**Background**

A factory moves pallets between production lines and low racking through aisles where a normal forklift can't turn. It wants a driverless counterbalanced forklift that travels lengthwise and sideways, turns on the spot, and works among people on foot. We expect to build 120 a year.

**Goals**

- Carry 1,000 kg at a 500 mm load centre. Most pallets are EN 13698-1, 800 × 1,200 mm, and are entered from the 800 mm side.
- Set pallets on rack beams up to 2.6 m high.
- Lean the load back by at least 3° for travel.
- Travel at 4.5 km/h or more with full load, and climb 3% ramps.
- Charge without a person present.

**Constraints**

- Doors and aisles: at most 2,650 mm high with the forks down, 1,450 mm wide, and 2,700 mm long over the forks.
- Mass without load: at most 2,700 kg, for the mezzanine floor.
- Forks: standard hook-on forks to ISO 2328 class 2A, with a spacing that can be changed for other pallets.
- Charging points on site: 24 V DC, 100 A, reached from the side of the truck.
- Environment: indoors and dry, 5 to 40 °C, on sealed concrete with ordinary joints and unevenness.
- Safety: ISO 3691-4 for driverless trucks. A person must be able to stop the truck from either side and from the tail.
- Service: the site has a hoist and hand tools, but no lift pit.
- Cost: aim for a works cost of EUR 40,000 a truck, and no more than EUR 50,000 of tooling for the whole product.

---

## What the load asks for

A pallet entered from its 800 side is 1,200 deep, so its centre lies 600 ahead of the fork face, not 500. I rate the truck at 500 and size the mast and tilt at 600.

The front axle is the tipping line, 155 behind the fork face. The load's moment is 1,000 kg × 0.655 m = 655 kg m at 500, and 755 at 600. With load the truck weighs about 3,450 kg. At the point of tipping, each front wheel carries 3,450 × 9.81 / 2 = 16.9 kN.

## Choosing the layout

| Choice | Taken | Alternative, and why it loses |
|---|---|---|
| Wheels | Three steered units, the front two driven | Four mecanum wheels: without suspension they stand on three on an uneven floor |
| Traction motor | Upright on the steering axis, fixed to the chassis | Motor on the turning unit: its cables twist through 200° |
| Mast | Two stages, 1,450 stroke, doubled by chains | One stage: the upper carriage roller, at 620, would need rails past 3.2 m, over the door limit |
| Tilt | Fork carrier tilts on the carriage | Whole mast tilts: the navigation lidar on its head tilts too |
| Counterweight | Flame-cut slabs on rods | One large casting: a pattern that 120 a year hardly repay |

Three units always share the floor, though on a bad spot one of the tail unit's two wheels, 140 apart, may carry most of its load. Each steers ±100°, which covers sideways travel (90°) and turning on the spot (46° in front, 90° at the tail).

The fixed traction motor has a price: steering a front unit by 90° also rolls its wheel by 90 / 28.7 = 3.1°, or 6 mm. The control must take this out.

## Balancing a tonne

Ten side slabs of 65 kg lie 0.73 m behind the front axle, and two tail slabs, 267 kg together, lie 0.89 m behind it. That gives 650 × 0.73 + 267 × 0.89 = 712 kg m, more than the rated load's 655. Battery, floor and ribs balance the forks and give the reserve at 600.

I estimate that the truck tips forward on a 9% slope with the load fully raised at 500, and on 7% at 600. Both await a tilt test.

## Five motions against their drives

| Motion | Needs | Has |
|---|---|---|
| Traction, each wheel | 3% ramp and 2% rolling: 3,450 × 9.81 × 0.05 / 2 × 0.115 = 97 N m | 4.8 × 28.7 × 0.94 = 130 N m |
| Front steering, on the spot | Friction 0.7: 0.7 × 16,900 × 0.075 / 4 = 222 N m | 2.4 × 50 × 5 × 0.85 = 510 N m |
| Tail steering | With the whole empty truck on it: 0.7 × 24,000 × 0.1 / 4 = 420 N m | 510 N m |
| Lift | (2 × 1,213 + 136) × 9.81 = 25 kN | Two 40 bores at 12 MPa: 30 kN |
| Tilt, load at 600 | 1,000 × 9.81 × 0.708 + 600 for carrier and forks = 7.5 kN m | 50 bore at 12 MPa, 340 under the pivot: 8.0 kN m |

At 4.5 km/h the traction motors turn at 2,980 rpm, just under their rated 3,000. Two driven wheels are enough, so the tail unit has no motor for travel.

## A drive that passes through its own steering bearing

The traction motor drives down through the slewing ring by an Oldham coupling, a 17:79 spur pair and a 6:37 spiral bevel set. The coupling takes up the offset between motor and steering bearing.

The wheel's middle is about 40 from the middle of the nearer axle bearing. The Ø40 seat of the 42CrMo4 axle bears 16,900 × 40 / 6,283 = 108 MPa from the wheel load. A tyre that slides sideways adds 0.7 × 16,900 × 115 / 6,283 = 217 MPa. Together that is half the 650 MPa at which the quenched and tempered steel yields. Fatigue at the seat's edge, with the drive torque, isn't shown yet and must be calculated before release.

The gear case is sand-cast iron with 1.5° of draft, parted across the axle. Its neck is wider than the gear pocket, so the wheel load passes into the pocket's wall and not through its floor. All three units use the same steering gear, unit plate and steering drive.

## Keeping the mast stiff and its rollers close

At full lift the inner mast's foot rollers stand 451 under the outer mast's top rollers, which is the worst place. The load at 600, carrier and forks make 9.4 kN m about the chains, so each roller takes 9.4 / 0.451 / 2 = 10.4 kN.

Each inner rail is an I, 102 deep, of three bright flats. As a whole it bears 4.7 kN m / 73,700 mm³ = 64 MPa, against a yield of 355. The flanges' own bending under the rollers, and the fatigue of the 3 mm seams that hold them, still need their sums before the rail is released. Bright flats give the rollers a true track without machining, once the welded rail is straightened.

Welded frames scatter by more than the rollers' 0.5 side play. A shim pack of 0 to 4 behind each of the eight rollers takes that up. The tilt pivots have shim packs too.

Eight M16 bolts hold the mast to the bulkhead, in rows 635 apart. The load at 600 lies 1.0 m ahead of the bulkhead, so it pulls the upper four with 9.81 × 1.0 / 0.635 = 15 kN together; a single M16 of grade 8.8 has a proof load of 91 kN.

## Materials and processes at 120 a year

| Pieces | Material | Process, and what it asks |
|---|---|---|
| Chassis, mast, carriage | S355 | Laser-cut plate and sawn sections, welded; flat pieces and simple bends |
| Ballast | S235 | Flame-cut slabs, which need no pattern |
| Steering gears, axles | 42CrMo4 | Turned; the gears hobbed and induction-hardened |
| Pinions, spur wheels | 16MnCr5 | Cut, then case-hardened |
| Gear cases, covers, hubs | Cast iron | Cases sand-cast and bored; covers and hubs turned |
| Hood, hatch | ABS | Vacuum-formed; 3° draft on the hood's walls |
| Tail panel, vents, stop boxes | PA12 | Printed; the panel in two halves |
| Pinion guards | ABS | One small mould for 360 a year; 1° draft |

The tooling limit decides the hood: an injection mould for a piece 1.2 m wide would take the whole budget.

Forks, bearings, bevel sets, cylinders, chains, motors, battery and safety electronics are bought.

## Hoses, leads and what people need to see

Steel pipes feed the lift cylinders. The tilt hoses, 8 outside, and the sensor leads run over pulleys beside the chains, at a radius of 62. They are clamped at the mast's head and on the carriage.

Two scanners watch from the tail corners and one looks forward under the mast. Stop buttons sit on both uprights and on the tail. A stop shuts the valves and cuts the pump's torque at once, and ramps the wheels down.

## Building and servicing

The chassis is welded first. The wheel units are built on the bench and raised under their decks with six M12 each. Ballast follows, then the mast with its carriage and forks, the hydraulics and electrics under the hood, and the battery. Lidar, lamps, stop buttons and control box come after it. The hood goes on from the tail, 265 above its seat, and is lowered.

With the hood and the hatch arm off, the way up from the battery is free for 1.3 m. It is unplugged, unscrewed and hoisted out by a cranked hook, because the tail's warning lamp hangs above it.

To change a wheel unit, the truck must rest on stands under its chassis and not hang from the hoist. The stands, and the chassis's points for them and for the hoist, have to be worked out before release.

## Check against the brief

| Target | Verdict |
|---|---|
| 1,000 kg at 500 | Forward balance met by the sums; tilt tests forward and sideways and a load test to do, also at 600 |
| Beams at 2.6 m | Met: 2,900 lift |
| Lean back 3° | Met at 500: 4°, and 6.6 kN m against 8.0, with the forks raised by 200 or more; at 600 to be tested |
| 4.5 km/h, 3% ramp | Met, with 5 km/h at most and 130 N m against 97, while the forks are under 0.5 m and clear of the front scanner's field; otherwise 0.3 m/s |
| Height, width, length | Met: 2,390, about 1,300 and 2,430 |
| 2,700 kg | Met: about 2,450, to be weighed |
| ISO 2328 2A forks, spacing | Met: 407 over the bars; 606, 540 or 474 over the blades. 540 suits EN 13698-1 |
| Unattended charging, 24 V, 100 A | Met in voltage and current: side contacts for 100 A and an infrared link. The buyer must be asked whether they match the site's charging points |
| Stop from both sides and tail | Met: three buttons |
| Service without a pit | Battery: to be tested, with the cranked hook; a wheel unit needs the truck raised: not met until it can rest on stands |
| 5 to 40 °C, floor joints | To be tested |
| ISO 3691-4 | Not met while people ahead of the front wheels can go unseen; the rest to be tested |
| Cost and tooling | Not costed; plate, slab ballast, formed hood and common steering parts serve them. Both must be priced against EUR 40,000 and EUR 50,000 before release |

The weakest point is detection. The uprights shade a wedge of floor just ahead of each front wheel. A field that was left toward that side holds its stop until a person resets it, and a start that way begins with the sounders at 0.3 m/s. The wedge still needs the site's risk assessment. Sounders don't see anyone, so before release each front corner must get a safety scanner of its own that covers the wedge, and a test on a truck must show that no shaded floor is left there. Its place within the 1,450 width, its share of the safety controller and its price have to be worked out. The model doesn't yet have these front-corner scanners, nor the stands and the chassis's points for them and for the hoist.

Tilt has only 6% in hand with the load at 600, friction not counted, so the load test there must include leaning it back. If the ram can't do it, it needs a larger bore.

design.py (build123d, millimetres) builds the pieces and their assembly, and ends with product, the parts list, where each made piece names the folder of its shop programs. Its other words: bodies: what moves as one, the first standing still; joins: how the copies of a body hold; joints: a tree, each at 0 in the pose drawn; stops: copies that meet at the end of a range; loops: pins that close a linkage; couples: gears, screws, belts and cables; rolls: how it runs on the floor; cables: drawn only; order: each copy with the way it comes from, and how far; show: about six seconds of the product at work; along: threaded on before the wire is fixed; carries: the load of its use; yearly: how many are made in a year; spec: the ratings, loads, sizes and flows of such a product; drives: what moves each axis; tools: tool points with their payload. Part 1 of 6:

FILE: design.py
import math
from functools import cache

from build123d import *


# x is to the truck's right, y runs from the tail to the fork tips.
LOW = (Align.CENTER, Align.CENTER, Align.MIN)
SIDES = (1, -1)
CUT = Mode.SUBTRACT
PRESS, DRIVE_FIT, K5, N7, TYRE_GRIP = 0.06, 0.03, 0.012, 0.02, 0.08  # interference on the diameter: pressed and shrunk seats, seats that a screw holds, bearings on shafts and in bores, tyre bands
LEAD_IN = 1  # chamfer at the mouth of a seat

# Body in plan: the right half from the middle of the tail, as (radius, degrees) for an arc and (0, length) for a straight
TAIL_ARC = (1700, 9.4)
CORNER_PATH = [(0, 48), (240, 43.6), (480, 26)]
SIDE_PATH = [(0, 230), (600, 11)]
NOSE_PATH = [(0, 476), (130, 90), (0, 480)]
PLAN = [TAIL_ARC, *CORNER_PATH, *SIDE_PATH, *NOSE_PATH]
BELLY_Z, DECK_Z = 80, 375
BELT_Z, BELT_KNEE_Y = 310, 860  # the joint between hood and chassis climbs from the tail to the deck

# Hood. Each row: run along the plan, height and depth of the wheel flare's step, height of the shoulder, lean of the band above it
HOOD_T, HOOD_DRAFT = 5, 3
TAIL_FLAT = 3  # behind the tail panel, for the hood to stand on while it is trimmed
HOOD_REAR = [(0, 520, 0, 570, 23), (140, 520, 0, 572, 23), (270, 520, 0, 576, 24), (345, 520, 0, 580, 25), (420, 520, 0, 587, 26), (495, 520, 0, 598, 28), (600, 520, 0, 619, 31),
             (720, 520, 0, 644, 32), (840, 528, 1, 665, 32), (960, 555, 11, 680, 29), (1075, 582, 18, 692, 23), (1200, 610, 20, 702, 19), (1319, 635, 20, 710, 18)]
HOOD_FRONT = [(1319, 635, 20, 710, 18), (1420, 604, 20, 714, 18), (1510, 575, 21, 716, 18), (1570, 556, 25, 716, 18), (1630, 544, 33, 716, 18), (1690, 540, 39, 716, 18), (1755, 540, 40, 716, 18)]
FLARE_RISE, BLEND, BONNET_R, HUMP_R, COVE_R = 20, 9, 14, 18, 9
BONNET = [(-30, 606), (40, 640), (140, 677), (240, 703), (370, 728), (500, 746), (700, 760), (920, 764), (1300, 758)]  # y, z
BULGE = [(-20, 205, 235, 3), (150, 235, 275, 8), (350, 265, 322, 13), (560, 290, 366, 14), (690, 305, 392, 11)]  # y, half width at the top and at the foot, rise
HUMP_TOP = [(490, 710), (725, 828), (900, 855), (1230, 868)]  # y, z: foot of the ramp, knee, two points of the crown
HUMP_PLAN = [(488, 520), (543, 770), (543, 1173)]  # at the bonnet's height
HUMP_FOOT_Z, HUMP_LEAN, HUMP_CORNER, HUMP_BEVEL = 762, 15, 90, 12
RAMP = math.degrees(math.atan2(HUMP_TOP[1][1] - HUMP_TOP[0][1], HUMP_TOP[1][0] - HUMP_TOP[0][0]))
NOTCH_X, TRIM_R = 372, 7
OPENING = [(300, 645, TRIM_R), (300, 845, TRIM_R), (NOTCH_X, 845, TRIM_R), (NOTCH_X, 1320)]  # under the hatch and round the mast
WELL_AT, WELL_SLOPE = (0, 59, 628), 14  # seat of the tail's stop button
VENT = [(656, 417), (570, 540), (380, 477), (326, 400)]  # y, z
VENT_THROAT = [(636, 428), (567, 523), (424, 464), (412, 428)]
VENT_AT, VENT_TURN, VENT_DEEP, VENT_RIM = (591, 490, 460), 9, 17, 4
BEZEL = [(0, 312), (376, 316), (300, 519, 12), (119, 521), (97, 464, 6), (0, 464)]  # x, z
BEZEL_FIELD, FIELD_PROUD, BEZEL_GROOVE = [(0, 460), (101, 460), (123, 521), (0, 521)], 2.5, (153, 327, 349)  # the sunk field over the badge; the groove under it: half width, from and to
BEZEL_PROUD, BOND = 8, 0.08  # BOND is a glue line
BEZEL_WALL, GLUE_LAND = 2.5, 6  # the tail panel is hollow behind, within a rim that takes the glue
BADGE = [(0, 367), (129, 367), (178, 430), (263, 470), (263, 494), (156, 494), (107, 448), (0, 448)]
BADGE_T, BADGE_SUNK = 2, 3
SCOOP = [(168, 331), (331, 331), (283, 441), (193, 405)]
SCOOP_FLOOR = [(198, 358), (292, 358), (272, 405), (208, 388)]
SCOOP_RUN, SCOOP_DEEP = 250, 12
HATCH = [(334, 619, 12), (372, 730), (372, 876)]  # x, y
HATCH_T, HATCH_GAP, PAD_AT, PAD_SLOPE, PAD = 3, 1, (0, 686, 819), 22, (206, 124)
HATCH_DIP = (837, 181, 225)  # floor, half width at the floor and at the rim
PAD_SCREWS, PAD_POST = [(x, y) for x in (-18, 18) for y in (-18, 18)], 20
LINK_AT, LINK_EYES = (768, 444), (-26, 26)  # infrared link to the charging station, left side

# Chassis
SKIN_T, TAIL_T, FLOOR_T, RIB_T, DECK_T = 6, 15, 20, 20, 25
FLOOR_Z = BELLY_Z + FLOOR_T
BULKHEAD_Y, BULKHEAD_T, TOWER_X, TOWER_Z = 860, 20, 345, 815
MAST_FACE = BULKHEAD_Y + BULKHEAD_T
HALF_WIDTH, RIB_X, CROSS_Y = 620, 310, 400
ARCH = [(225, 60), (225, 80), (163, 80, 45), (157, 254, 38)]  # x, z
GUSSET_T, GUSSET_PROUD, DECK_NOTCH = 15, 4, (1100, 1135, 14)  # the notch in the deck's edge: from and to what y, depth
GUSSET = [(MAST_FACE, 106), (936, 106), (950, 200), (980, 275), (1016, 315), (1016, 350), (MAST_FACE, 350)]
BRACE = [(MAST_FACE, DECK_Z), (1200, DECK_Z), (1200, 410), (940, 735), (MAST_FACE, 735)]
GUARD = [(412, 62), (632, 60, 50), (556, 304), (440, 200)]
GUARD_T, GUARD_Z = 5, (80, 180)
SCANNER_AT, SCANNER_TURN, SCANNER_W, SCANNER_SCREWS = (574, 112), 42, 60, [(-8, 142), (12, 142)]
FRONT_SCANNER_Y = 942  # looks out under the raised forks
EDGE_W, EDGE_H, EDGE_END = 28, 25, 262  # safety edge; its last straight
SCANNER_LEAD, EDGE_LEAD, LEAD_HOLE = (570, 150), (760, 120), 12  # run along the plan and height of their cable holes
BALLAST_T, TAIL_BALLAST_T, BALLAST_INSET, BALLAST_Y, SIDE_SLABS, TAIL_SLABS = 100, 120, 42, 600, 5, 2
SIDE_RODS, TAIL_RODS = [(425, 260), (460, 510)], [(-230, 160), (230, 160)]
CONTACT_AT, CONTACT_SCREWS = (783, 287), [(y, z) for y in (-52, 52) for z in (-18, 18)]  # y, z on the left side
CONTACT_STRIPS = {88: [(0, 30), (0, -30)], 40: [(26, 0), (-26, 0)]}  # length: places
CONTACT_SPARES = [(y, z) for y in (-70, 70) for z in (-18, 18)]  # holes for a longer contact block
SOCKET_AT, SOCKET_SCREWS = (700, 146), (-33, 33)

# Wheel units, about the steering axis, x outward
TRACK, AXLE_Y, TAIL_Y = 932, 1125, 158
DRIVE_R, DRIVE_W, DRIVE_RIM = 115, 75, 85
TAIL_R, TAIL_IN, TAIL_OUT, TAIL_RIM = 125, 20, 120, 95
STEER_M, STEER_Z, PINION_Z, STEER_BACKLASH = 3, 90, 18, 0.15
STEER_CD = STEER_M * (STEER_Z + PINION_Z) / 2
SPUR_M, SPUR_Z, INPUT_Z, SPUR_BACKLASH = 1.5, 79, 17, 0.08
SPUR_CD = SPUR_M * (SPUR_Z + INPUT_Z) / 2
CROWN_Z, BEVEL_Z, CROWN_X = 37, 6, (70, 98)  # teeth; the crown wheel's hub along the axle
BEVEL_TOE, BEVEL_HEEL, BEVEL_TIP = 41, 58, 27  # the teeth's ends from the axle, and the pinion's diameter over their tips
GEAR_Z, RING_Z, RING_B, PLATE_Z, PLATE_T = 280, 304, 28, 330, 20
RING_BORE, RING_OD, RING_PITCH, RING_INNER_PCD, RING_OUTER_PCD, RING_HOLES = 115, 240, 178, 139, 217, 12
PLATE_TOP, RING_SEAT, RING_ROOM, RING_SPIGOT, RING_LANDS = PLATE_Z + PLATE_T, RING_OD + 0.1, RING_OD + 6, RING_BORE - 0.1, (RING_PITCH - 12, RING_PITCH + 12)
CASE_TOP, SHIM, COVER_RING = GEAR_Z - 2, 1, (137.5, 3, 2)  # O-ring groove: middle diameter, width, depth
GUARD_HALF, GUARD_DEEP, GUARD_WALL, GUARD_SCREWS = 45, 67, 3, [(s * 54, -175) for s in SIDES]  # round the steering pinion
CASE_BOLTS = [(x, s * y) for x, y in ((-31, 31), (22, 81), (83, 75)) for s in SIDES]
CASE_DOWELS, CASE_BOLT_DEPTH, COVER_SCREW_DEPTH = [(-24, 58), (-24, -58)], 22, 16
DOWEL_SLOT = (10, 8, 13)  # the steering gear takes the first dowel in a hole, and the second in a slot that points at it: length, width, depth
DECK_BOLTS = [(s * 92, y) for y in (62, -62, -195) for s in SIDES]
TRACTION_SCREWS = [(x, y) for x in (-51, 51) for y in (-51, 51)]
STEERING_SCREWS = [(x, y - STEER_CD) for x in (-46, 46) for y in (-46, 46)]
TRACTION_PILOT, STEERING_PILOT = 110, 80
CASE_PARTING, CASE_FACE, CASE_BOSS, CASE_DRAFT = 41, 122, 12, 1.5
TRAY_R, TRAY_UNDER, POCKET_Z, POCKET_R, INPUT_POCKET_R = 101, 235, 245, 63, 22
NECK, NECK_ROOT = [(CASE_PARTING, 81), (54, 80.5, 10), (64, 73, 12), (100, 71, 8)], 8  # x, y: wider than the spur pocket, so that the wheel's load passes into the tray's wall
HAUNCH = [(188, [(90, 28, 3), (108, 18, 8)]), (TRAY_UNDER + 4, [(90, 68, 3), (138, 27, 8)])]  # z and half section: from the cover's housing out to the tray's rim
COVER_R, COVER_PCD, COVER_SEAT, COVER_SEAT_X, PLUG_R = 87, 152, 130, 114, 50
CHAMBER, CHAMBER_X, CHAMBER_ROOT = (126, 122), 52, 18  # the wide root thickens the wall through which the axle's boss is fed as it freezes
SEAL_D, SEAL_LIP, AXLE_CUP_D, AXLE_CUP_X, COVER_CUP_D = 56, (48, 2), 80 - N7, 24, 62 - N7
BEVEL_CUP_D, BEVEL_CUP_Z, BEVEL_NECK_D, CLIP_Z, CLIP_GROOVE = 47 - N7, 186, 38, 238, (49.5, 1.85)
SPUR_NUT, AXLE_NUT = (20, 32, 6, 4), (30, 45, 9, 5)  # DIN 981 KM 4 and KMK 6: thread, outside, height, slots' width
SPUR_SEAT_Z, SPUR_W, CONE_SET = 248, 20, 0.6  # CONE_SET: a cone's small face lies so far behind its cup's back
OIL_PORT_X, OIL_LEVEL_Z = 52, 259  # the oil stands a quarter up the spur wheel's teeth
OIL_PORT, OIL_PORT_DEEP, OIL_WAY = (12, 1.5), 16, 8  # filler: thread and pitch
BREATHER_AT, BREATHER_Z, BREATHER_PORT, BREATHER_DEEP, BREATHER_WAY = (44, 0), RING_Z - 2, (10, 1), 12, 7  # upright inside the slewing ring, over the spur wheel's hub, from where the oil is flung away
AIR_SLOT_TURN, AIR_SLOT = -75, (80, 6, 3)  # from that room out under the motor's flange: reach, width, depth
OIL_PORT_Y = math.sqrt(TRAY_R ** 2 - (OIL_PORT_X - CASE_PARTING) ** 2)
INPUT_BEARING_Z, INPUT_BEARING_W = GEAR_Z + 4, 20.6
COUPLING_D, COUPLING_HUB, COUPLING_DISC, COUPLING_Z = 44, 14, 12.5, INPUT_BEARING_Z + INPUT_BEARING_W  # Oldham coupling between motor and input pinion
DISC_FLOAT, HUB_ROOM = 0.25, 0.75  # the motor's hub is clamped by depth gauge so that the disc floats, and stays short of the shaft's shoulder
COUPLING_TOP = COUPLING_Z + 2 * COUPLING_HUB + COUPLING_DISC + DISC_FLOAT
INPUT_KEY = (COUPLING_Z + COUPLING_HUB / 2, 12, 6, 6, 6)  # middle, length, width, floor and height; DIN 6885 6 x 6
AXLE_KEYS = [(-7, 28), (sum(CROWN_X) / 2, 20)]  # middle and length; DIN 6885 10 x 8
HUB_TAPER = 1 / 10
TAIL_FLANGE_T, TAIL_POST_T, TAIL_SEAT = 20, 30, 36

# Mast
MAST_Y, MAST_X, MAST_TOP = 1070, 324, 2113
CHANNEL = (150, 62, 18)  # depth, width, wall
MAST_BACK, MAST_IN = MAST_Y - CHANNEL[0] / 2, MAST_X - CHANNEL[1]
BEAM_X, BEAM, BEAM_FLANGE, BEAM_WEB, BEAM_Z, BEAM_NOTCH, BEAM_NOTCH_R = 271, (102, 58), 16, 10, (90, 2164), 125, 8
BEAM_BACK = MAST_Y - BEAM[0] / 2
SEAM_BEVEL, END_STOP_W = 3, 60  # the web's edges take the rail's seams, and the end stop lies between them
TOP_ROLLER_Z, FOOT_ROLLER_Z, CARRIAGE_ROLLER_Z, ROLLER_W, ROLLER_PLAY = 2051, 150, (140, 620), 22, 0.25
ROLLER_D = BEAM[0] - 2 * BEAM_FLANGE - 2 * ROLLER_PLAY
ROLLER_SHIM = 2  # a DIN 988 pack of 0 to 4 behind each roller sets the side play, alike left and right, at the tightest place of the welded tracks
TOP_PIN_D, TOP_PIN_SUNK, TOP_PIN_FLOOR, TOP_PIN_FIT = 45, 3, 11, 22  # the recess for the pin's bolt; its head and floor under the upright's outer face; its fitted shank
STROKE, OVERRUN = 1450, 15
END_STOP_Z, END_STOP_T, END_STOP_SCREWS = CARRIAGE_ROLLER_Z[1] + STROKE + OVERRUN + ROLLER_D / 2, 20, [(s * 17, 2146) for s in SIDES]  # keeps the carriage in the mast, ISO 3691-1
CYLINDER_AT, CYLINDER_FOOT, ROD_TOP = (290, 962), 250, 1975
MAST_BOLTS = [(x, z) for z in (150, 785) for x in (-230, -130, 130, 230)]
TIE_T, UPPER_TIE_Z, TIE_HOLE = 20, (755, 921), (-178, 897)
MAST_GUSSET = [(MAST_FACE, 770), (905, 770), (969, 888, 20), (1058, 891, 10), (1095, 1040), (1075, 1084, 8), (935, 987), (MAST_FACE, 921)]
CHEEK = [(990, 2079), (783, 2072, 28), (780, 1944, 20), (830, 1883, 20), (830, 1806, 45), (1050, 1806, 20), (1140, 1890, 15), (1140, 1985, 10), (1030, 2005, 30)]
TUBE_AT, TUBE_D = (835, 2016), 70
HEAD_Y, HEAD_Z, SHELF_Z = 830, 1972, 1806
HEAD_WINDOW = (200, 1873, 96, 92)  # x, z, width, height
INNER_TIE_X, INNER_TIE_Y, INNER_TIE_Z = 256, 940, (270, 838)
PASSING = 8  # between the inner ties and what is welded to the outer mast
CHAIN_X, HOSE_X, SHEAVE_Y, SHEAVE_Z, CHAIN_R, HOSE_R = 211, (158, 175), 951, 2058, 57, 62
SHEAVE_W, SHEAVE_GROOVE = 40, 32  # ISO 4347 asks 1.05 times the LH1234 chain's width over its rivets, 28.8; the rest is for the anchors' play
SHEAVE_BEARING_X, SHEAVE_CLIP_GROOVE = CHAIN_X - 11.8, (65, 2.15)  # a DIN 472 62 x 2 circlip holds the bearing against the sheave's shoulder
HOSE_D, SHELF_WAY, HOSE_WAY, CLAMP_Z = 8, (294, 899), 36, 1935
PULLEY_POCKETS = (12, 26, 52, 4, 8)  # number, from and to what radius, rib, depth
ANCHOR_REACH = 60  # thread above the plate: 45 of take-up at each end of a chain
FINGER_Z, FINGER_T, FINGER_HOLE, FINGER_EYES = 1088, 6, 16, [(313, 916), (327, 932)]
POST_X, TOP_TIE_Z = 238, 2130  # the top tie lies so close over the sheaves that a slack chain can't climb their flanges
TOP_TIE_Y, HOSE_KEEPER = (925, 967), (140, 174, 1025)  # the keeper over each hose pulley: from and to what x, and its tip's y
LIDAR_Y, BRACKET_Z, POST_TOP, LEVEL_Z = 677, 1950, 2246, 2279
BRACKET_SCREWS = [(s * 121, z) for s in SIDES for z in (1906, 1944)]
LEVEL_STUDS = [(62, 41), (-62, 41), (0, -69)]
LIDAR_SCREWS, FOOT_SCREWS = [(-30, 20), (30, 20), (0, -35)], [(x, y) for x in (-52, 52) for y in (-32, 32)]
BEACON_AT, STOP_Z, LAMP_AT = (390, 1700), 1168, (927, 1953)
BEACON_SCREWS, BEACON_PCD, BEACON_SHOULDER = [(MAST_Y + s * 26, 1740) for s in SIDES], 70, (26, 34)  # the shoulders' width and height
STOP_SCREWS = [(y, z) for y in (-17, 17) for z in (-54, 54)]
SOUNDER_X, SOUNDER_SHELF, SOUNDER, SOUNDER_NECK = 372, 1490, (38, 68, 72), 11  # it stands by its stem on a bracket, whose top is the shelf
SOUNDER_SCREWS = [(MAST_Y + s * 9, SOUNDER_SHELF + 24) for s in SIDES]
LAMP_SCREWS, LAMP_W, LAMP_REACH, LAMP_TILT = (-35, 35), 140, 54, 48
STRAP_Z, STRAP_Y, STRAP_END, STRAP_SCREWS, STRAP_SPARE = 1425, 912, 234, (244, 301), 285
BOX_X, BOX_Y, BOX_Z, BOX_T = (-338, -56), 797, (1274, 1471), 2
LID_SCREWS = [(x, z) for x in (BOX_X[0] + 13, BOX_X[1] - 13) for z in (BOX_Z[0] + 12, BOX_Z[1] - 12)]
BOX_MID, BOX_INLET, BOX_HOLE, LIDAR_HOLE = sum(BOX_X) / 2, (869, 1355), 18, 20
FLAG_AT = (-277, 843)  # x, y of its screw
BUTTONS, SCREEN = [(BOX_MID + 58 * (k - 1.5), 1319) for k in range(4)], (1393, 186, 88)

# Carriage and forks
CHEEK_X, CARRIAGE_BACK, CARRIAGE_FLOOR_Z = 218, 980, 160
PIVOT, PIVOT_SEAT, RAM_Z, RAM_PINS, LUG_REACH = (1172, 465), 24, 125, (1003, 1169), 35
PIVOT_SHIM, PIVOT_PLAY, BUSH_FLANGE, PIVOT_JOURNAL = 2, 0.5, 1.5, 28  # a DIN 988 pack of 0 to 4 on each pin sets the welded carrier's side play and lines up the ram's lugs
CHEEK_FACE = CHEEK_X + 20
CARRIER_X = CHEEK_FACE + PIVOT_SHIM + PIVOT_PLAY + BUSH_FLANGE
BAR_Y, BAR_T, BAR_H, BAR_Z, BAR_LENGTH = 1240, 36, 100, (84, 491), 620  # ISO 2328 class 2A: 407 over the bars
LIP_T, LIP_H, LIP_ANGLE = 16, 13, 20  # ISO 2328 class 2
FORK_X, FORK_W, FORK_T, FORK_Z, FORK_TIP, FORK_TOP = 243, 120, 40, 8, 2422, 530
FORK_NOSE, FORK_SLOTS, LOCK_Y = (92, 42), (2345, 36, 72, 8), BAR_Y - 8  # taper's length and half width at the tip; slots' y, x, length, width
LATCH_W, LATCH_X = 16, [s * (FORK_X - 33 * k) for k in range(3) for s in SIDES]  # notches of ISO 2328 class 2: 606, 540 (for the EN 13698-1 pallet) and 474 over the blades
HOOK_PLAY, LOWER_HOOK_PLAY, DROP_SLOT, BAR_END_SCREW = 0.3, 0.8, 130, (BAR_T - 11, BAR_H - 12)  # DROP_SLOT: ISO 2328's removal slot
CHANNEL_X, CHANNEL_END, CHANNEL_OUTLET, CHANNEL_D = 50, 2296, 270, 12  # the fork's closed way for the tip sensor's lead
TIP_COVER_T, TIP_COVER_SCREWS, TIP_SENSOR, TIP_SENSOR_SCREWS = 10, [(s * 23, 0) for s in SIDES], (21, 32, 16), [(0, 9), (0, 27)]
PALLET_SENSOR_Z, SENSOR_TAB_Y, SENSOR_TAB_T = FORK_Z + FORK_T + 16, 1198, 6  # between the forks and under the lower bar: it sees an EN 13698-1 pallet's middle block as they enter, and its deck when carried
CLAMP_BAR_Y, CLAMP_BAR_Z = 1030, 260  # where the reeved hoses and leads are drawn taut and held
JUNCTION_AT, JUNCTION_BOX, JUNCTION_SCREWS = (-160, 1092), (76, 50, 40), [(-45, 0), (45, 0)]  # under the carriage's floor
JUNCTION_PLUGS, JUNCTION_GLAND, JUNCTION_LEVEL = (-24, 0, 24), -16, 28  # sockets ahead and gland behind, so far under the floor

# Under the hood. No unit or lead lies over the battery: with the hood off, it is unplugged, unscrewed and lifted straight out
BATTERY_AT, BATTERY, BATTERY_SCREWS = (0, 550), (580, 190, 330), [(x, y) for x in (-200, 200) for y in (-110, 110)]
BATTERY_PLUG_AT, BATTERY_PLUG_Z = (105, 122), (250, 330)  # from the battery's middle and foot
PUMP_AT, PUMP_SCREWS = (0, 765), [(x, y) for x in (-35, 35) for y in (-78, 78)]
SOLENOIDS = [(x, y) for x in (28, -28) for y in (28, -32)]  # lift, lowering and two tilt valves
CHARGE_SWITCH_AT, EARTH_AT = (-570, 795), (-570, 650)
CHARGER_AT, CHARGER_SCREWS = (-455, 735), [(x, y) for x in (-70, 70) for y in (-102, 102)]
TRACTION_DRIVER_AT, TRACTION_DRIVER_SCREWS = (750, 455), [(u, v) for u in (-80, 80) for v in (-62, 62)]
SERVO_DRIVER_AT, TAIL_DRIVER_AT, PUMP_DRIVER_AT, SERVO_DRIVER_SCREWS = (750, 585), (205, 305), (780, 335), [(u, v) for u in (-66, 66) for v in (-40, 40)]
COMPUTER_AT, COMPUTER_SCREWS = (765, 460), [(u, v) for u in (-83, 83) for v in (-45, 45)]  # y, z inside the left rib
SAFETY_AT, SAFETY, SAFETY_SCREWS = (762, 590), (160, 96, 60), [(u, v) for u in (-87, 87) for v in (-20, 20)]
CONVERTER_AT, CONVERTER, CONVERTER_SCREWS = (790, 435), (100, 64, 40), [(-58, 0), (58, 0)]  # y, z inside the right rib
BREAKER_AT, BREAKER, BREAKER_SCREWS = (790, 505), (72, 56, 50), [(-43, 0), (43, 0)]
CONTACTOR_AT, CONTACTOR_SCREWS = (205, 520), [(-38, 0), (38, 0)]  # x, z on the bulkhead
PRECHARGE_AT, PRECHARGE, PRECHARGE_SCREWS = (205, 425), (60, 40, 30), [(-36, 0), (36, 0)]
FUSE_AT, FUSE_SCREWS = (150, 730), [(-58, 0), (58, 0)]
UNIT_TAP = 12  # depth of the blind holes for these units
FUSE_BOX_AT, FUSE_BOX, FUSE_BOX_PITCH, FUSE_BOX_SCREWS = (-40, 490), (256, 130, 44), (36, 45), [(u, v) for u in (-138, 138) for v in (-50, 50)]  # x, z on the bulkhead
ISOLATOR_SUNK, ISOLATOR_PLATE_T, KEY_HOLE = 22, 6, 30  # its seat under the hatch's face
BOARD_AT, BOARD, BOARD_SCREWS, BOARD_POST = (778, 590), (150, 90, 1.6), [(x, y) for x in (-70, 0, 70) for y in (-40, 40)], 10  # y, z inside the right rib
BOARD_SOCKETS = {"J1": (-64, 17), "J9": (-57, 36), "J2": (-45.5, 36), "J3": (-34.5, 36), "J4": (-23.5, 36), "J11": (-12.5, 36), "J7": (25, 36), "J5": (52, 36), "J6": (-48, -36), "J10": (58, -24)}
VALVE_SOCKETS = ("J2", "J3", "J4", "J11")
TRACTION_DRIVER, SERVO_DRIVER, LOOM_X, LOOM_Y = (180, 144, 60), (148, 98, 40), 318.5, 989
RIB_WAYS, RIB_HOLE, MAST_WAYS = [(690, 675), (674, 345)], 48, (640, 320)  # for the leads and hoses
ENCODER_Z, ENCODER_SCREWS, WIRE_AT = 205, [(-52, 0), (52, 0)], (-110, 968, 285)  # the draw wire hangs on the carriage
HOOD_GUIDE, HOOD_GUIDE_RUNS = [(0, -40), (20, -40), (20, 28), (12, 28), (5, 8), (5, 0), (0, 0)], (700, 1000)
ARM_SCREWS, HOOD_LIFT = (-18, 18), 265  # lifted so far, the hood passes over the drivers and under the stop boxes


def sind(a):
    return math.sin(math.radians(a))


def cosd(a):
    return math.cos(math.radians(a))


def tand(a):
    return math.tan(math.radians(a))


def length_of(path):
    return sum(r * math.radians(a) if r else a for r, a in path)


def on_plan(run, inset=0):
    """Point and heading so far along the body's outline."""
    x = y = heading = 0
    for r, a in PLAN:
        part = min(run, length_of([(r, a)]))
        turn = math.degrees(part / r) if r else 0
        x += r * (sind(heading + turn) - sind(heading)) if r else part * cosd(heading)
        y += r * (cosd(heading) - cosd(heading + turn)) if r else part * sind(heading)
        heading, run = heading + turn, run - part
    return x - inset * sind(heading), y + inset * cosd(heading), heading


def belt_z(y):
    return BELT_Z + (DECK_Z - BELT_Z) * min(y / BELT_KNEE_Y, 1)


def shifted(points, by):
    """An open line of points, moved sideways to its right with mitred corners."""
    ways = [(Vector(*b) - Vector(*a)).normalized() for a, b in zip(points, points[1:])]
    normals = [Vector(w.Y, -w.X) for w in ways]
    mitres = [(a + b) / (1 + a.dot(b)) for a, b in zip([normals[0], *normals], [*normals, normals[-1]])]
    return [(p[0] + by * m.X, p[1] + by * m.Y) for p, m in zip(points, mitres)]


def both(half):
    """A right half of an outline, completed by its mirror image."""
    return [*half, *[(-p[0], *p[1:]) for p in reversed(half) if p[0]]]


def fore_and_aft(half):
    """A front half of an outline, completed by its mirror image."""
    return [*half, *[(p[0], -p[1], *p[2:]) for p in reversed(half)]]


def outline(points, grow=0, radius=0):
    """A face through (u, v) or (u, v, corner radius) points."""
    face = Face(Wire.make_polygon([p[:2] for p in points]))
    face = face if face.normal_at().Z > 0 else -face
    if grow:
        face = Face(face.outer_wire().offset_2d(grow, kind=Kind.INTERSECTION))
    for p in points:
        if r := p[2] if len(p) > 2 else radius:
            face = face.fillet_2d(r, [face.vertices().sort_by_distance((*p[:2], 0))[0]])
    return face if face.normal_at().Z > 0 else -face


def prism(face, plane, start, end):
    return Solid.extrude(plane.offset(start) * face, plane.z_dir * (end - start))


def span(x0, x1, y0, y1, z0, z1):
    return Solid.make_box(x1 - x0, y1 - y0, z1 - z0, Plane((x0, y0, z0)))


def ring_of(pcd, count, first=0):
    return [(pcd / 2 * cosd(first + 360 * k / count), pcd / 2 * sind(first + 360 * k / count)) for k in range(count)]


def moved(points, by):
    return [(p[0] + by[0], p[1] + by[1]) for p in points]


def holes(points, d, start=-2, end=120, plane=Plane.XY):
    """Round holes along the plane's normal, in the part that is being built."""
    add([Solid.make_cylinder(d / 2, end - start, plane.offset(start)).moved(Location(plane.x_dir * u + plane.y_dir * v)) for u, v in points], mode=CUT)


def lead_in(d, mouth, at=(0, 0), plane=Plane.XY, size=LEAD_IN):
    """Chamfers the mouth of a bore that opens along the plane's normal."""
    add(Solid.make_cone(d / 2, d / 2 + size, size, plane.offset(mouth - size)).moved(Location(plane.x_dir * at[0] + plane.y_dir * at[1])), mode=CUT)


def rod(d, start, end, at=(0, 0), plane=Plane.XY):
    return Solid.make_cylinder(d / 2, end - start, plane.offset(start)).moved(Location(plane.x_dir * at[0] + plane.y_dir * at[1]))


def block(w, d, z0, z1, radius=0, at=(0, 0)):
    return prism(outline(moved([(-w / 2, -d / 2), (w / 2, -d / 2), (w / 2, d / 2), (-w / 2, d / 2)], at), radius=radius), Plane.XY, z0, z1)


def chamfered(profile):
    """(r, z) points of a turned section; a third number is the chamfer at that corner."""
    points = []
    for before, p, after in zip([profile[-1], *profile], profile, [*profile[1:], profile[0]]):
        here = Vector(*p[:2])
        points += [tuple(here + (Vector(*q[:2]) - here).normalized() * p[2])[:2] for q in (before, after)] if len(p) > 2 else [p]
    return points


def half_section(profile):
    return Plane.XZ * outline(chamfered(profile))


def strip(path, t, start=(0, 0, 0)):
    """Section of a bent sheet. The path is its right-hand face, from start (x, y, heading); a positive angle turns left."""
    at, heading, right, left = Vector(*start[:2]), start[2], [], []
    side_of = lambda a: Vector(-sind(a), cosd(a))
    for r, a in path:
        if r:
            centre = at + side_of(heading) * math.copysign(r, a)
            ways = [side_of(heading + a * k / 2) for k in range(3)]
            line = [centre - w * math.copysign(r, a) for w in ways]
            right.append(Edge.make_three_point_arc(*line))
            left.append(Edge.make_three_point_arc(*[p + w * t for p, w in zip(line, ways)]))
            at, heading = line[-1], heading + a
        else:
            end = at + Vector(cosd(heading), sind(heading)) * a
            right.append(Edge.make_line(at, end))
            left.append(Edge.make_line(at + side_of(heading) * t, end + side_of(heading) * t))
            at = end
    first = Vector(*start[:2])
    face = Face(Wire([*right, Edge.make_line(at, at + side_of(heading) * t), *left, Edge.make_line(first, first + side_of(start[2]) * t)]))
    return face if face.normal_at().Z > 0 else -face


def plan_face(inset):
    """The right half of the body's plan, smaller all round by inset."""
    edges = []
    for k, (r, a) in enumerate(PLAN):
        points = [on_plan(length_of(PLAN[:k]) + length_of([(r, a)]) * f, inset)[:2] for f in (0, 0.5, 1)]
        edges.append(Edge.make_three_point_arc(*points) if r else Edge.make_line(points[0], points[2]))
    face = Face(Wire([*edges, *Wire.make_polygon([points[2], (0, points[2][1]), (0, inset)], close=False).edges()]))
    return face if face.normal_at().Z > 0 else -face


def gear_face(module, teeth, backlash):
    """Involute spur gear, 20 degrees, with a tooth on +x."""
    pitch = module * teeth / 2
    base, tip, root = pitch * cosd(20), pitch + module, pitch - 1.25 * module
    involute = lambda r: math.degrees(math.sqrt(max(r * r / base ** 2 - 1, 0)) - math.acos(min(base / r, 1)))
    half = lambda r: 90 / teeth - math.degrees(backlash / 2 / pitch) + involute(pitch) - involute(r)
    low = root + 0.3 * module
    start = max(base, low)
    flank = [(r, half(r)) for r in (start, (start + tip) / 2, tip)]
    foot = (root, half(low) + math.degrees(0.16 * module / root))
    edges = []
    for k in range(teeth):
        at = lambda r, a, way=1: Vector(r * cosd(360 * k / teeth + way * a), r * sind(360 * k / teeth + way * a))
        for way in SIDES:
            edges += [Edge.make_three_point_arc(*[at(*p, way) for p in flank]), Edge.make_line(at(low, half(low), way), at(*foot, way))]
            if start > low:
                edges.append(Edge.make_line(at(low, half(low), way), at(*flank[0], way)))
        edges += [Edge.make_three_point_arc(at(*flank[2], -1), at(tip, 0), at(*flank[2])), Edge.make_line(at(*foot), at(root, 360 / teeth - foot[1]))]
    face = Face(Wire(edges))
    return face if face.normal_at().Z > 0 else -face


def side(x):
    """Place of a plate drawn in y and z, whose thickness runs from x to the right."""
    return Plane.YZ.offset(x).location


def pair(x, t):
    return [side(x), side(-x - t)]


def across(y):
    """Place of a plate drawn in x and z, whose thickness runs from y toward the tail."""
    return Plane.XZ.offset(-y).location


def level_pair(z, t):
    """A level plate drawn on the right, and the same plate turned over on the left."""
    return [Pos(0, 0, z), Pos(0, 0, z + t) * Rot(0, 180, 0)]


def facing(x, y, z, way, x_dir=None):
    return Plane((x, y, z), x_dir=x_dir, z_dir=way).location


def spots(points, z=0):
    return [Pos(u, v, z) for u, v in points]


def placed(piece, *steps):
    """Copies of a piece; each step is a place or a list of places inside the one before."""
    places = [Location()]
    for step in steps:
        places = [a * b for a in places for b in (step if isinstance(step, list) else [step])]
    return [at * piece for at in places]


OVER = Rot(180, 0, 0)


# ---- Hood ----
def hood_section(row, wall):
    """Points up the hood's side at one row: foot, flare's outer and inner edge, shoulder, band, top."""
    run, flare_z, step, shoulder_z, lean = row
    inset = lambda z: (z - BELT_Z) * tand(HOOD_DRAFT)
    band = inset(shoulder_z) + step + (95 if step < 15 else 72) * tand(lean)
    band_z = shoulder_z + (95 if step < 15 else 72)
    line = [(inset(270), 270), (inset(flare_z), flare_z), (inset(flare_z + FLARE_RISE) + step, flare_z + FLARE_RISE), (inset(shoulder_z) + step, shoulder_z), (band, band_z), (band + 4, 900)]
    return [Vector(*on_plan(run, d)[:2], z) for d, z in blended(line, wall)]


def blended(line, wall):
    """A section, shifted inward by wall, with three points in place of each crease: where its blend starts, its middle, and its end."""
    corners = [Vector(p) for p in shifted(line, wall)]
    points = []
    for before, here, after in zip(corners, corners[1:], corners[2:]):
        a, b = (before - here).normalized(), (after - here).normalized()
        reach = BLEND - wall * a.cross(b).Z / (1 - a.dot(b))
        points += [here + a * reach, here + (a + b) * (reach / 4), here + b * reach]
    return [(corners[0].X, line[0][1]), *[(p.X, p.Y) for p in points], (corners[-1].X, line[-1][1])]


def skinned(rings):
    """A solid through the rings of blended(): straight from crease to crease, and smooth over each."""
    bands = [rings[k:k + 2] for k in range(0, len(rings), 3)] + [rings[k:k + 3] for k in range(1, len(rings) - 1, 3)]
    return Solid(Shell([Face(rings[0]), Face(rings[-1]), *[face for band in bands for face in Shell.make_loft(band, ruled=len(band) == 2).faces()]]))


@cache
def hood_walls(wall):
    rear, front = ([hood_section(row, wall) for row in rows] for rows in (HOOD_REAR, HOOD_FRONT))
    runs = [row[0] for row in HOOD_REAR]
    other = lambda p: Vector(-p.X, p.Y, p.Z)
    rings = []
    for k in range(len(rear[0])):
        tail, nose = [s[k] for s in rear], [s[k] for s in front]
        steps = [row[0] for row in HOOD_FRONT]
        rings.append(Wire([Edge.make_spline([*map(other, tail[:0:-1]), *tail], parameters=[*(-s for s in runs[:0:-1]), *runs]), Edge.make_spline(nose, parameters=steps),
                           Edge.make_line(nose[-1], other(nose[-1])), Edge.make_spline([*map(other, nose[::-1])], parameters=[-s for s in steps[::-1]])]))
    return skinned(rings)


def bonnet_line(wall):
    curve = Edge.make_spline(BONNET)
    return [curve.position_at(k / 24) + curve.tangent_at(k / 24).cross(Vector(0, 0, wall)) for k in range(25)]


def bulge_section(y, top, foot, rise, wall):
    curve = Edge.make_spline(BONNET)
    at = min((k / 600 for k in range(601)), key=lambda u: abs(curve.position_at(u).X - y))
    p, way = curve.position_at(at), curve.tangent_at(at)
    plane = Plane((0, p.X, p.Y), x_dir=(1, 0, 0), z_dir=(0, -way.X, -way.Y))
    beyond = foot + (foot - top) * 0.8
    points = [(beyond, -30), (beyond, -0.8 * rise - wall), (top, rise - wall), (0, rise * 1.3 - wall), (-top, rise - wall), (-beyond, -0.8 * rise - wall), (-beyond, -30)]
    lines = [Edge.make_line(points[a], points[b]) for a, b in ((4, 5), (5, 6), (6, 0), (0, 1), (1, 2))]
    return plane * Wire([Edge.make_three_point_arc(*points[2:5]), *lines])


@cache
def hump_top(wall):
    """All that lies under the ramp and crown in front of the bonnet."""
    foot, knee, middle, end = shifted(HUMP_TOP, wall)
    with BuildPart() as top:
        with BuildSketch(Plane.YZ):
            with BuildLine():
                Polyline(end, (end[0], 650), (foot[0], 650), foot, knee)
                ThreePointArc(knee, middle, end)
            make_face()
        extrude(amount=700, both=True)
    return top.part


@cache
def hump_sides(wall):
    """The leaning walls round the hump, bevelled toward its crown."""
    (rear_x, rear_y), (side_x, side_y), (_, nose_y) = HUMP_PLAN
    slant = 90 - math.degrees(math.atan2(side_x - rear_x, side_y - rear_y))
    stations = [(rear_x + (side_x - rear_x) * f, rear_y + (side_y - rear_y) * f, slant) for f in (0, 0.25, 0.5, 0.72)] + [(side_x - 3, side_y, (slant + 90) / 2)]
    stations += [(side_x, y, 90) for y in (side_y + 70, side_y + 150, side_y + 230, nose_y - HUMP_CORNER - 30)]
    stations += [(side_x - HUMP_CORNER * (1 - cosd(a)), nose_y - HUMP_CORNER * (1 - sind(a)), 90 + a) for a in (12, 38, 64, 90)]
    crown = Wire([Edge.make_line(*HUMP_TOP[:2]), Edge.make_three_point_arc(*HUMP_TOP[1:])])
    heights = [crown @ (k / 200) for k in range(201)]
    sections = []
    for x, y, heading in stations:
        edge = min(heights, key=lambda p: abs(p.X - y)).Y - HUMP_BEVEL
        inset = lambda z: (z - HUMP_FOOT_Z) * tand(HUMP_LEAN)
        line = [(inset(690), 690), (inset(edge), edge), (inset(edge) + 30, edge + 24), (inset(edge) + 34, 910)]
        sections.append([Vector(x - d * sind(heading), y + d * cosd(heading), z) for d, z in blended(line, wall)])
    runs = [sum(math.dist(a[:2], b[:2]) for a, b in zip(stations[:k], stations[1:])) for k in range(len(stations))]
    other = lambda p: Vector(-p.X, p.Y, p.Z)
    rings = [Wire([Edge.make_spline(right, parameters=runs), Edge.make_line(right[-1], other(right[-1])), Edge.make_spline([*map(other, right[::-1])], parameters=[-s for s in runs[::-1]]),
                   Edge.make_line(other(right[0]), right[0])]) for right in map(list, zip(*sections))]
    return skinned(rings)


def slanted(origin, slope):
    """A plane that climbs toward the forks."""
    return Plane(origin, x_dir=(1, 0, 0), z_dir=(0, -sind(slope), cosd(slope)))


def on_ramp(x, y):
    return slanted((x, y, HUMP_TOP[0][1] + (y - HUMP_TOP[0][0]) * tand(RAMP)), RAMP)


def on_wall(run, z, hand=1):
    """A plane on the hood's lower wall, its normal outward and its y up."""
    x, y, heading = on_plan(run, (z - BELT_Z) * tand(HOOD_DRAFT))
    return Plane((hand * x, y, z), x_dir=(cosd(heading), hand * sind(heading), 0), z_dir=(hand * sind(heading) * cosd(HOOD_DRAFT), -cosd(heading) * cosd(HOOD_DRAFT), sind(HOOD_DRAFT)))


def seen_on(plane, points, way):
    """The closed wire on a plane that shows those points when it is seen along x or y."""
    spot, along = (lambda u, v: Vector(0, u, v), Vector(1, 0, 0)) if way == "x" else (lambda u, v: Vector(u, 0, v), Vector(0, 1, 0))
    return Wire.make_polygon([spot(*p) + along * ((plane.origin - spot(*p)).dot(plane.z_dir) / along.dot(plane.z_dir)) for p in points])


WELL = slanted(WELL_AT, WELL_SLOPE)
HOOD_SCREWS = [on_ramp(s * (RIB_X + RIB_T / 2), y) for s in SIDES for y in (650, 705)]
LINK = Plane(on_wall(length_of(PLAN[:6]) + LINK_AT[0] - on_plan(length_of(PLAN[:6]))[1], LINK_AT[1], -1).location * Pos(0, 0, 0.3) * Rot(0, -0.8, 0))
VENT_PLANE = Plane(VENT_AT, x_dir=(sind(VENT_TURN), cosd(VENT_TURN), 0), z_dir=(cosd(VENT_TURN) * cosd(HOOD_DRAFT), -sind(VENT_TURN) * cosd(HOOD_DRAFT), sind(HOOD_DRAFT)))
BADGE_TURN = math.degrees(math.asin(BADGE[4][0] / TAIL_ARC[0]))
BADGE_PLACE = Pos(0, -BEZEL_PROUD + BADGE_SUNK, BELT_Z) * Rot(-HOOD_DRAFT, 0, 0) * Pos(0, 0, -BELT_Z)
BADGE_STRIP = [(TAIL_ARC[0], 2 * BADGE_TURN)], BADGE_T, (-BADGE[4][0], TAIL_ARC[0] * (1 - cosd(BADGE_TURN)), -BADGE_TURN)


def creases(solid, above):
    """The edges over that height at which the skin turns by more than 28 degrees."""
    normals = {}
    for face in solid.faces():
        for edge in face.edges():
            normals.setdefault(edge, []).append(face.normal_at(edge @ 0.5))
    return [edge for edge, (a, b) in normals.items() if (edge @ 0.5).Z > above and a.get_angle(b) > 28]


@cache
def hood_body(wall):
    """The hood as a solid; with wall, the room inside it, which is the forming tool."""
    with BuildPart() as hump:
        add(hump_sides(wall))
        add(hump_top(wall), mode=Mode.INTERSECT)
        add(span(-700, 700, 400, 1300, 600, 738), mode=CUT)
        fillet(creases(hump.part, 745), HUMP_R - wall)
    with BuildPart() as well:
        for rise, size in ((-wall, 46 + wall * 0.83), (40 - wall, 126 + wall * 0.83)):
            with BuildSketch(WELL.offset(rise)):
                with Locations((0, -25)):
                    RectangleRounded(size, size + 50, size / 2 - 10)
        loft(ruled=True)
        fillet(well.faces().sort_by_distance(WELL.offset(-wall).origin)[0].edges(), COVE_R + wall)
    with BuildPart() as body:
        with BuildSketch(Plane.YZ):
            with BuildLine():
                line = bonnet_line(wall)
                Spline(*line)
                Polyline(line[-1], (line[-1].X, 280), (line[0].X, 280), line[0])
            make_face()
        extrude(amount=700, both=True)
        add(Solid.make_loft([bulge_section(*row, wall) for row in BULGE]))
        add(hood_walls(wall), mode=Mode.INTERSECT)
        fillet([edge for edge in creases(body.part, 600) if abs((edge @ 0.5).X) > 400 or not 600 < (edge @ 0.5).Y < 800], BONNET_R - wall)
        add(hump.part)
        fillet(creases(body.part, 745), COVE_R + wall)
        add(well.part, mode=CUT)
        fillet([edge for edge in creases(body.part, 600) if (edge @ 0.5).Y < 200], BONNET_R - wall)
    return body.part


def vent_window(play):
    return prism(outline(VENT, VENT_RIM - play, TRIM_R), Plane.YZ, 500, 700)


def scoop_window(play):
    return prism(outline(SCOOP, -play, TRIM_R), Plane.XZ, -90, 30)


def below_belt(gap):
    return prism(outline([(-60, 200), (-60, belt_z(-60) + gap), (BELT_KNEE_Y, DECK_Z + gap), (1400, DECK_Z + gap), (1400, 200)]), Plane.YZ, -700, 700)

@cache
def hood_skin():
    """The formed sheet, before it is trimmed."""
    outer, inner = (hood_body(wall).faces().sort_by(Axis.Z) for wall in (0, HOOD_T))
    return Solid(Shell([Face(outer[0].outer_wire(), [inner[0].outer_wire()]), *outer[1:], *inner[1:]]))


@cache
def make_hood():
    windows = [prism(outline(both(OPENING)), Plane.XY, 300, 900), *[w for right in (vent_window(0), scoop_window(0)) for w in (right, right.mirror(Plane.YZ))]]
    drills = [rod(22.5, -12, 2, plane=WELL), rod(22.5, -12, 2, plane=LINK)]
    countersunk = turned([(0, -12), (2.75, -12), (2.75, -2.95), (6.7, 1), (0, 1)])
    with BuildPart() as hood:
        add(hood_skin().cut(below_belt(0)))
        add([span(-150, 150, -10, TAIL_FLAT, 300, 400), *windows, *drills, *[seat.location * countersunk for seat in HOOD_SCREWS]], mode=CUT)
    return hood.part


def hood_liner_face():
    """The hood's inside, cut where it passes the mast."""
    room = Pos(0, -BOND, -BOND) * (hood_body(HOOD_T) & span(NOTCH_X - 1, NOTCH_X, MAST_FACE + 4, 1300, 395, 900))
    return Plane.YZ.offset(NOTCH_X).to_local_coords(room.faces().sort_by(Axis.X)[-1])


def make_hood_liner():
    with BuildPart() as liner:
        extrude(hood_liner_face(), HOOD_T, dir=(0, 0, 1))
    return liner.part


@cache
def make_right_bezel():  # the tail panel is parted in the middle to fit the powder bed
    wall, (reach, low, high) = on_wall(SCOOP_RUN, 380), BEZEL_GROOVE
    with BuildSketch() as hollow:
        add(outline([p[:2] for p in BEZEL], -GLUE_LAND))
        add([outline(points, BEZEL_WALL + 1.5) for points in (BADGE, SCOOP, [(0, low), (reach, low), (reach, high), (0, high)])], mode=CUT)
    with BuildPart() as bezel:
        add(prism(outline(BEZEL), Plane.XZ, -90, 30))
        add(hood_walls(-BEZEL_PROUD), mode=Mode.INTERSECT)
        add([prism(face, Plane.XZ, -90, 30) & hood_walls(BEZEL_WALL - BEZEL_PROUD) for face in hollow.faces()], mode=CUT)
        add(prism(outline(BEZEL_FIELD), Plane.XZ, -90, 30) & hood_walls(-FIELD_PROUD))
        add(hood_walls(-BOND), mode=CUT)
        add(scoop_window(1) & Solid.make_box(400, 400, SCOOP_DEEP + 6, wall.offset(-SCOOP_DEEP - 3)).moved(Location((wall.x_dir + wall.y_dir) * -200)))
        add(Solid.make_loft([seen_on(wall.offset(BEZEL_PROUD + 1), SCOOP, "y"), seen_on(wall.offset(-SCOOP_DEEP), SCOOP_FLOOR, "y")], ruled=True), mode=CUT)
        behind = rod(2 * (TAIL_ARC[0] - BADGE_T - 0.2), 300, 600, (0, TAIL_ARC[0]))
        add(BADGE_PLACE * (prism(outline(both(BADGE), 1), Plane.XZ, -60, 30) - behind), mode=CUT)
        add(BADGE_PLACE * (span(-10, reach, -30, 60, low, high) - rod(2 * TAIL_ARC[0], 300, 600, (0, TAIL_ARC[0]))), mode=CUT)
    return bezel.part


def make_left_bezel():
    return mirror(make_right_bezel(), Plane.YZ)


def make_badge():
    with BuildPart() as badge:
        extrude(strip(*BADGE_STRIP), 520)
        add(prism(outline(both(BADGE)), Plane.XZ, -60, 30), mode=Mode.INTERSECT)
    return badge.part


def before_vent(depth):
    return Solid.make_box(800, 800, 100, VENT_PLANE.offset(-depth)).moved(Location((VENT_PLANE.x_dir + VENT_PLANE.y_dir) * -400))


@cache
def make_right_vent_frame():
    with BuildPart() as frame:
        add(vent_window(0.6) & hood_walls(0))
        add(prism(outline(VENT, VENT_RIM + 7, 16), Plane.YZ, 500, 700) & hood_walls(HOOD_T + BOND))
        add(before_vent(VENT_DEEP), mode=Mode.INTERSECT)
        add(Solid.make_loft([seen_on(VENT_PLANE.offset(3), VENT, "x"), seen_on(VENT_PLANE.offset(-VENT_DEEP - 0.5), VENT_THROAT, "x")], ruled=True), mode=CUT)
    return frame.part


def make_left_vent_frame():
    return mirror(make_right_vent_frame(), Plane.YZ)


@cache
def make_right_louvre():
    back = VENT_PLANE.offset(-VENT_DEEP - 0.2)
    with BuildPart() as louvre:
        add(prism(outline(VENT_THROAT, 8, 8), Plane.YZ, 500, 700) & (before_vent(VENT_DEEP + 4.7) - before_vent(VENT_DEEP + 0.2)))
        slats = back.location * Rot(0, 0, -18)
        throat = prism(outline(VENT_THROAT, -1.5), Plane.YZ, 500, 700)
        for u in range(-78, 110, 30):
            add((slats * prism(outline([(u, -1), (u, 0.6), (u + 25, 6), (u + 25, -1)]), Plane.XZ, -90, 90)) & throat)
            add((slats * span(u + 26, u + 29, -90, 90, -6, 6)) & throat, mode=CUT)
    return louvre.part


def make_left_louvre():
    return mirror(make_right_louvre(), Plane.YZ)


PAD_PLANE = slanted(PAD_AT, PAD_SLOPE)
KEY_PLANE = on_ramp(272, 670).offset(HATCH_T + HATCH_GAP)


@cache
def hatch_body(wall):
    """The hatch as a solid; with wall, its forming tool."""
    floor, narrow, wide = HATCH_DIP
    with BuildPart() as body:
        add(hump_top(wall - HATCH_T - HATCH_GAP) & span(-400, 400, 590, 905, 745, 900))
        for rise, grow in ((-wall, -wall * 0.4), (-wall - 24, 24 - wall * 0.4)):
            with BuildSketch(PAD_PLANE.offset(rise)):
                RectangleRounded(PAD[0] + 2 * grow, PAD[1] - 24 + 2 * grow, 8 + grow)
        loft(ruled=True)
        fillet(body.faces().sort_by_distance(PAD_PLANE.offset(-wall).origin)[0].edges(), 9 - wall)
        add(prism(outline(both([(narrow + wall * 0.23, floor - wall), (2 * wide - narrow + wall * 0.23, floor + 42 - wall)])), Plane.XZ, -950, -745), mode=CUT)
    return body.part


def make_hatch():
    with BuildPart() as hatch:
        add(hatch_body(0))
        add(hatch_body(HATCH_T), mode=CUT)
        add(prism(outline(both(HATCH)), Plane.XY, 750, 900), mode=Mode.INTERSECT)
        holes(PAD_SCREWS, 4.5, -8, 2, PAD_PLANE)
        holes([(0, 0)], KEY_HOLE, -8, 2, KEY_PLANE)
    return hatch.part


# ---- Chassis: one weldment of cut plate ----
CORNER_RUN = length_of([TAIL_ARC])
SIDE_RUN = CORNER_RUN + length_of(CORNER_PATH)
SIDE_END = BULKHEAD_Y - on_plan(SIDE_RUN + length_of(SIDE_PATH))[1]
TAIL_STRIP = [(TAIL_ARC[0], 2 * TAIL_ARC[1])], TAIL_T, (-on_plan(CORNER_RUN)[0], on_plan(CORNER_RUN)[1], -TAIL_ARC[1])
CORNER_STRIP = CORNER_PATH, SKIN_T, on_plan(CORNER_RUN)
SIDE_STRIP = [*SIDE_PATH, (0, SIDE_END)], SKIN_T, on_plan(SIDE_RUN)
WALL_X = on_plan(SIDE_RUN + length_of(SIDE_PATH))[0]
LEFT_WALL = Plane.YZ.offset(-WALL_X)
SCANNER = Pos(*SCANNER_AT) * Rot(0, 0, SCANNER_TURN)
LEFT_SCANNER = Pos(-SCANNER_AT[0], SCANNER_AT[1]) * Rot(0, 0, -SCANNER_TURN)
SCANNERS = [SCANNER, LEFT_SCANNER, Pos(0, FRONT_SCANNER_Y) * Rot(0, 0, 180)]


def make_floor():
    half = plan_face(SKIN_T) & outline([(0, 0), (700, 0), (700, BULKHEAD_Y), (0, BULKHEAD_Y)])
    with BuildPart() as floor:
        with BuildSketch():
            add(half)
            mirror(about=Plane.YZ)
            add(outline(both([(on_plan(CORNER_RUN)[0] + 2, -5), (on_plan(CORNER_RUN)[0] - 2, 45), (190, 45), (190, CROSS_Y - 8, 60)])), mode=CUT)
        extrude(amount=FLOOR_T)
        holes(both(SIDE_RODS), 20)
        holes(moved(BATTERY_SCREWS, BATTERY_AT) + moved(PUMP_SCREWS, PUMP_AT), 8)
        holes([*moved(CHARGER_SCREWS, CHARGER_AT), EARTH_AT], 6)
        holes(moved([p[::-1] for p in CONTACTOR_SCREWS], CHARGE_SWITCH_AT), 4)
    return floor.part


def make_tail_plate():
    with BuildPart() as plate:
        extrude(strip(*TAIL_STRIP).moved(Pos(0, 0, BELLY_Z)), BELT_Z - 1 - BELLY_Z)
        for y in (-10, 50):  # the arch is cut square to the flat sheet
            with BuildSketch(Plane.XZ.offset(-y)):
                add(outline(both(ARCH)).transform_geometry(Matrix([[1 - y / TAIL_ARC[0], 0, 0, 0], [0, 1, 0, 0], [0, 0, 1, 0]])))
        loft(ruled=True, mode=CUT)
    return plate.part


def lead_seat(lead, hand=1):
    x, y, heading = on_plan(lead[0])
    return Plane((hand * x, y, lead[1]), z_dir=(hand * sind(heading), -cosd(heading), 0))


def skin_plate(section, lead):
    with BuildPart() as plate:
        extrude(strip(*section).moved(Pos(0, 0, BELLY_Z)), DECK_Z - BELLY_Z)
        add(below_belt(-1).fuse(span(-700, 700, -60, 1400, 0, 210)), mode=Mode.INTERSECT)
        holes([(0, 0)], LEAD_HOLE, -10, 2, lead_seat(lead))
    return plate.part


def make_right_corner_plate():
    return skin_plate(CORNER_STRIP, SCANNER_LEAD)


def make_left_corner_plate():
    return mirror(skin_plate(CORNER_STRIP, SCANNER_LEAD), Plane.YZ)


def make_right_side_plate():
    return skin_plate(SIDE_STRIP, EDGE_LEAD)


def make_left_side_plate():
    with BuildPart() as plate:
        add(mirror(skin_plate(SIDE_STRIP, EDGE_LEAD), Plane.YZ, mode=Mode.PRIVATE))
        add(prism(outline(moved(both([(30, -25), (30, 25)]), CONTACT_AT), radius=6), LEFT_WALL, -2, 12), mode=CUT)
        holes([SOCKET_AT], 28, -2, 12, LEFT_WALL)
        holes(moved(CONTACT_SCREWS, CONTACT_AT), 5, -2, 12, LEFT_WALL)
        holes(moved(CONTACT_SPARES, CONTACT_AT), 4, -2, 12, LEFT_WALL)
        holes([(SOCKET_AT[0] + u, SOCKET_AT[1]) for u in SOCKET_SCREWS], 4, -2, 12, LEFT_WALL)
    return plate.part


def make_bulkhead():
    with BuildPart() as plate:
        with BuildSketch():
            add(outline(both([(HALF_WIDTH, BELLY_Z), (HALF_WIDTH, DECK_Z - 1), (TOWER_X, DECK_Z - 1, 10), (TOWER_X, TOWER_Z, 10)])))
            with Locations(*[(0, z) for z in MAST_WAYS]):
                RectangleRounded(440, 90, 30, mode=CUT)
        extrude(amount=BULKHEAD_T)
        holes(MAST_BOLTS, 17.5)
        holes(moved(FUSE_BOX_SCREWS, FUSE_BOX_AT), 6)
        holes(moved(FUSE_SCREWS, FUSE_AT) + moved([p[::-1] for p in CONTACTOR_SCREWS], CONTACTOR_AT) + moved(PRECHARGE_SCREWS, PRECHARGE_AT), 4, BULKHEAD_T - UNIT_TAP)
        holes([(x, BULKHEAD_T / 2) for x in ARM_SCREWS], 6, -TOWER_Z - 1, 16 - TOWER_Z, Plane.XZ)
    return plate.part


def make_mast_ledge():
    with BuildPart() as bar:
        Box(2 * MAST_X, TIE_T, FLOOR_T, align=LOW)
    return bar.part
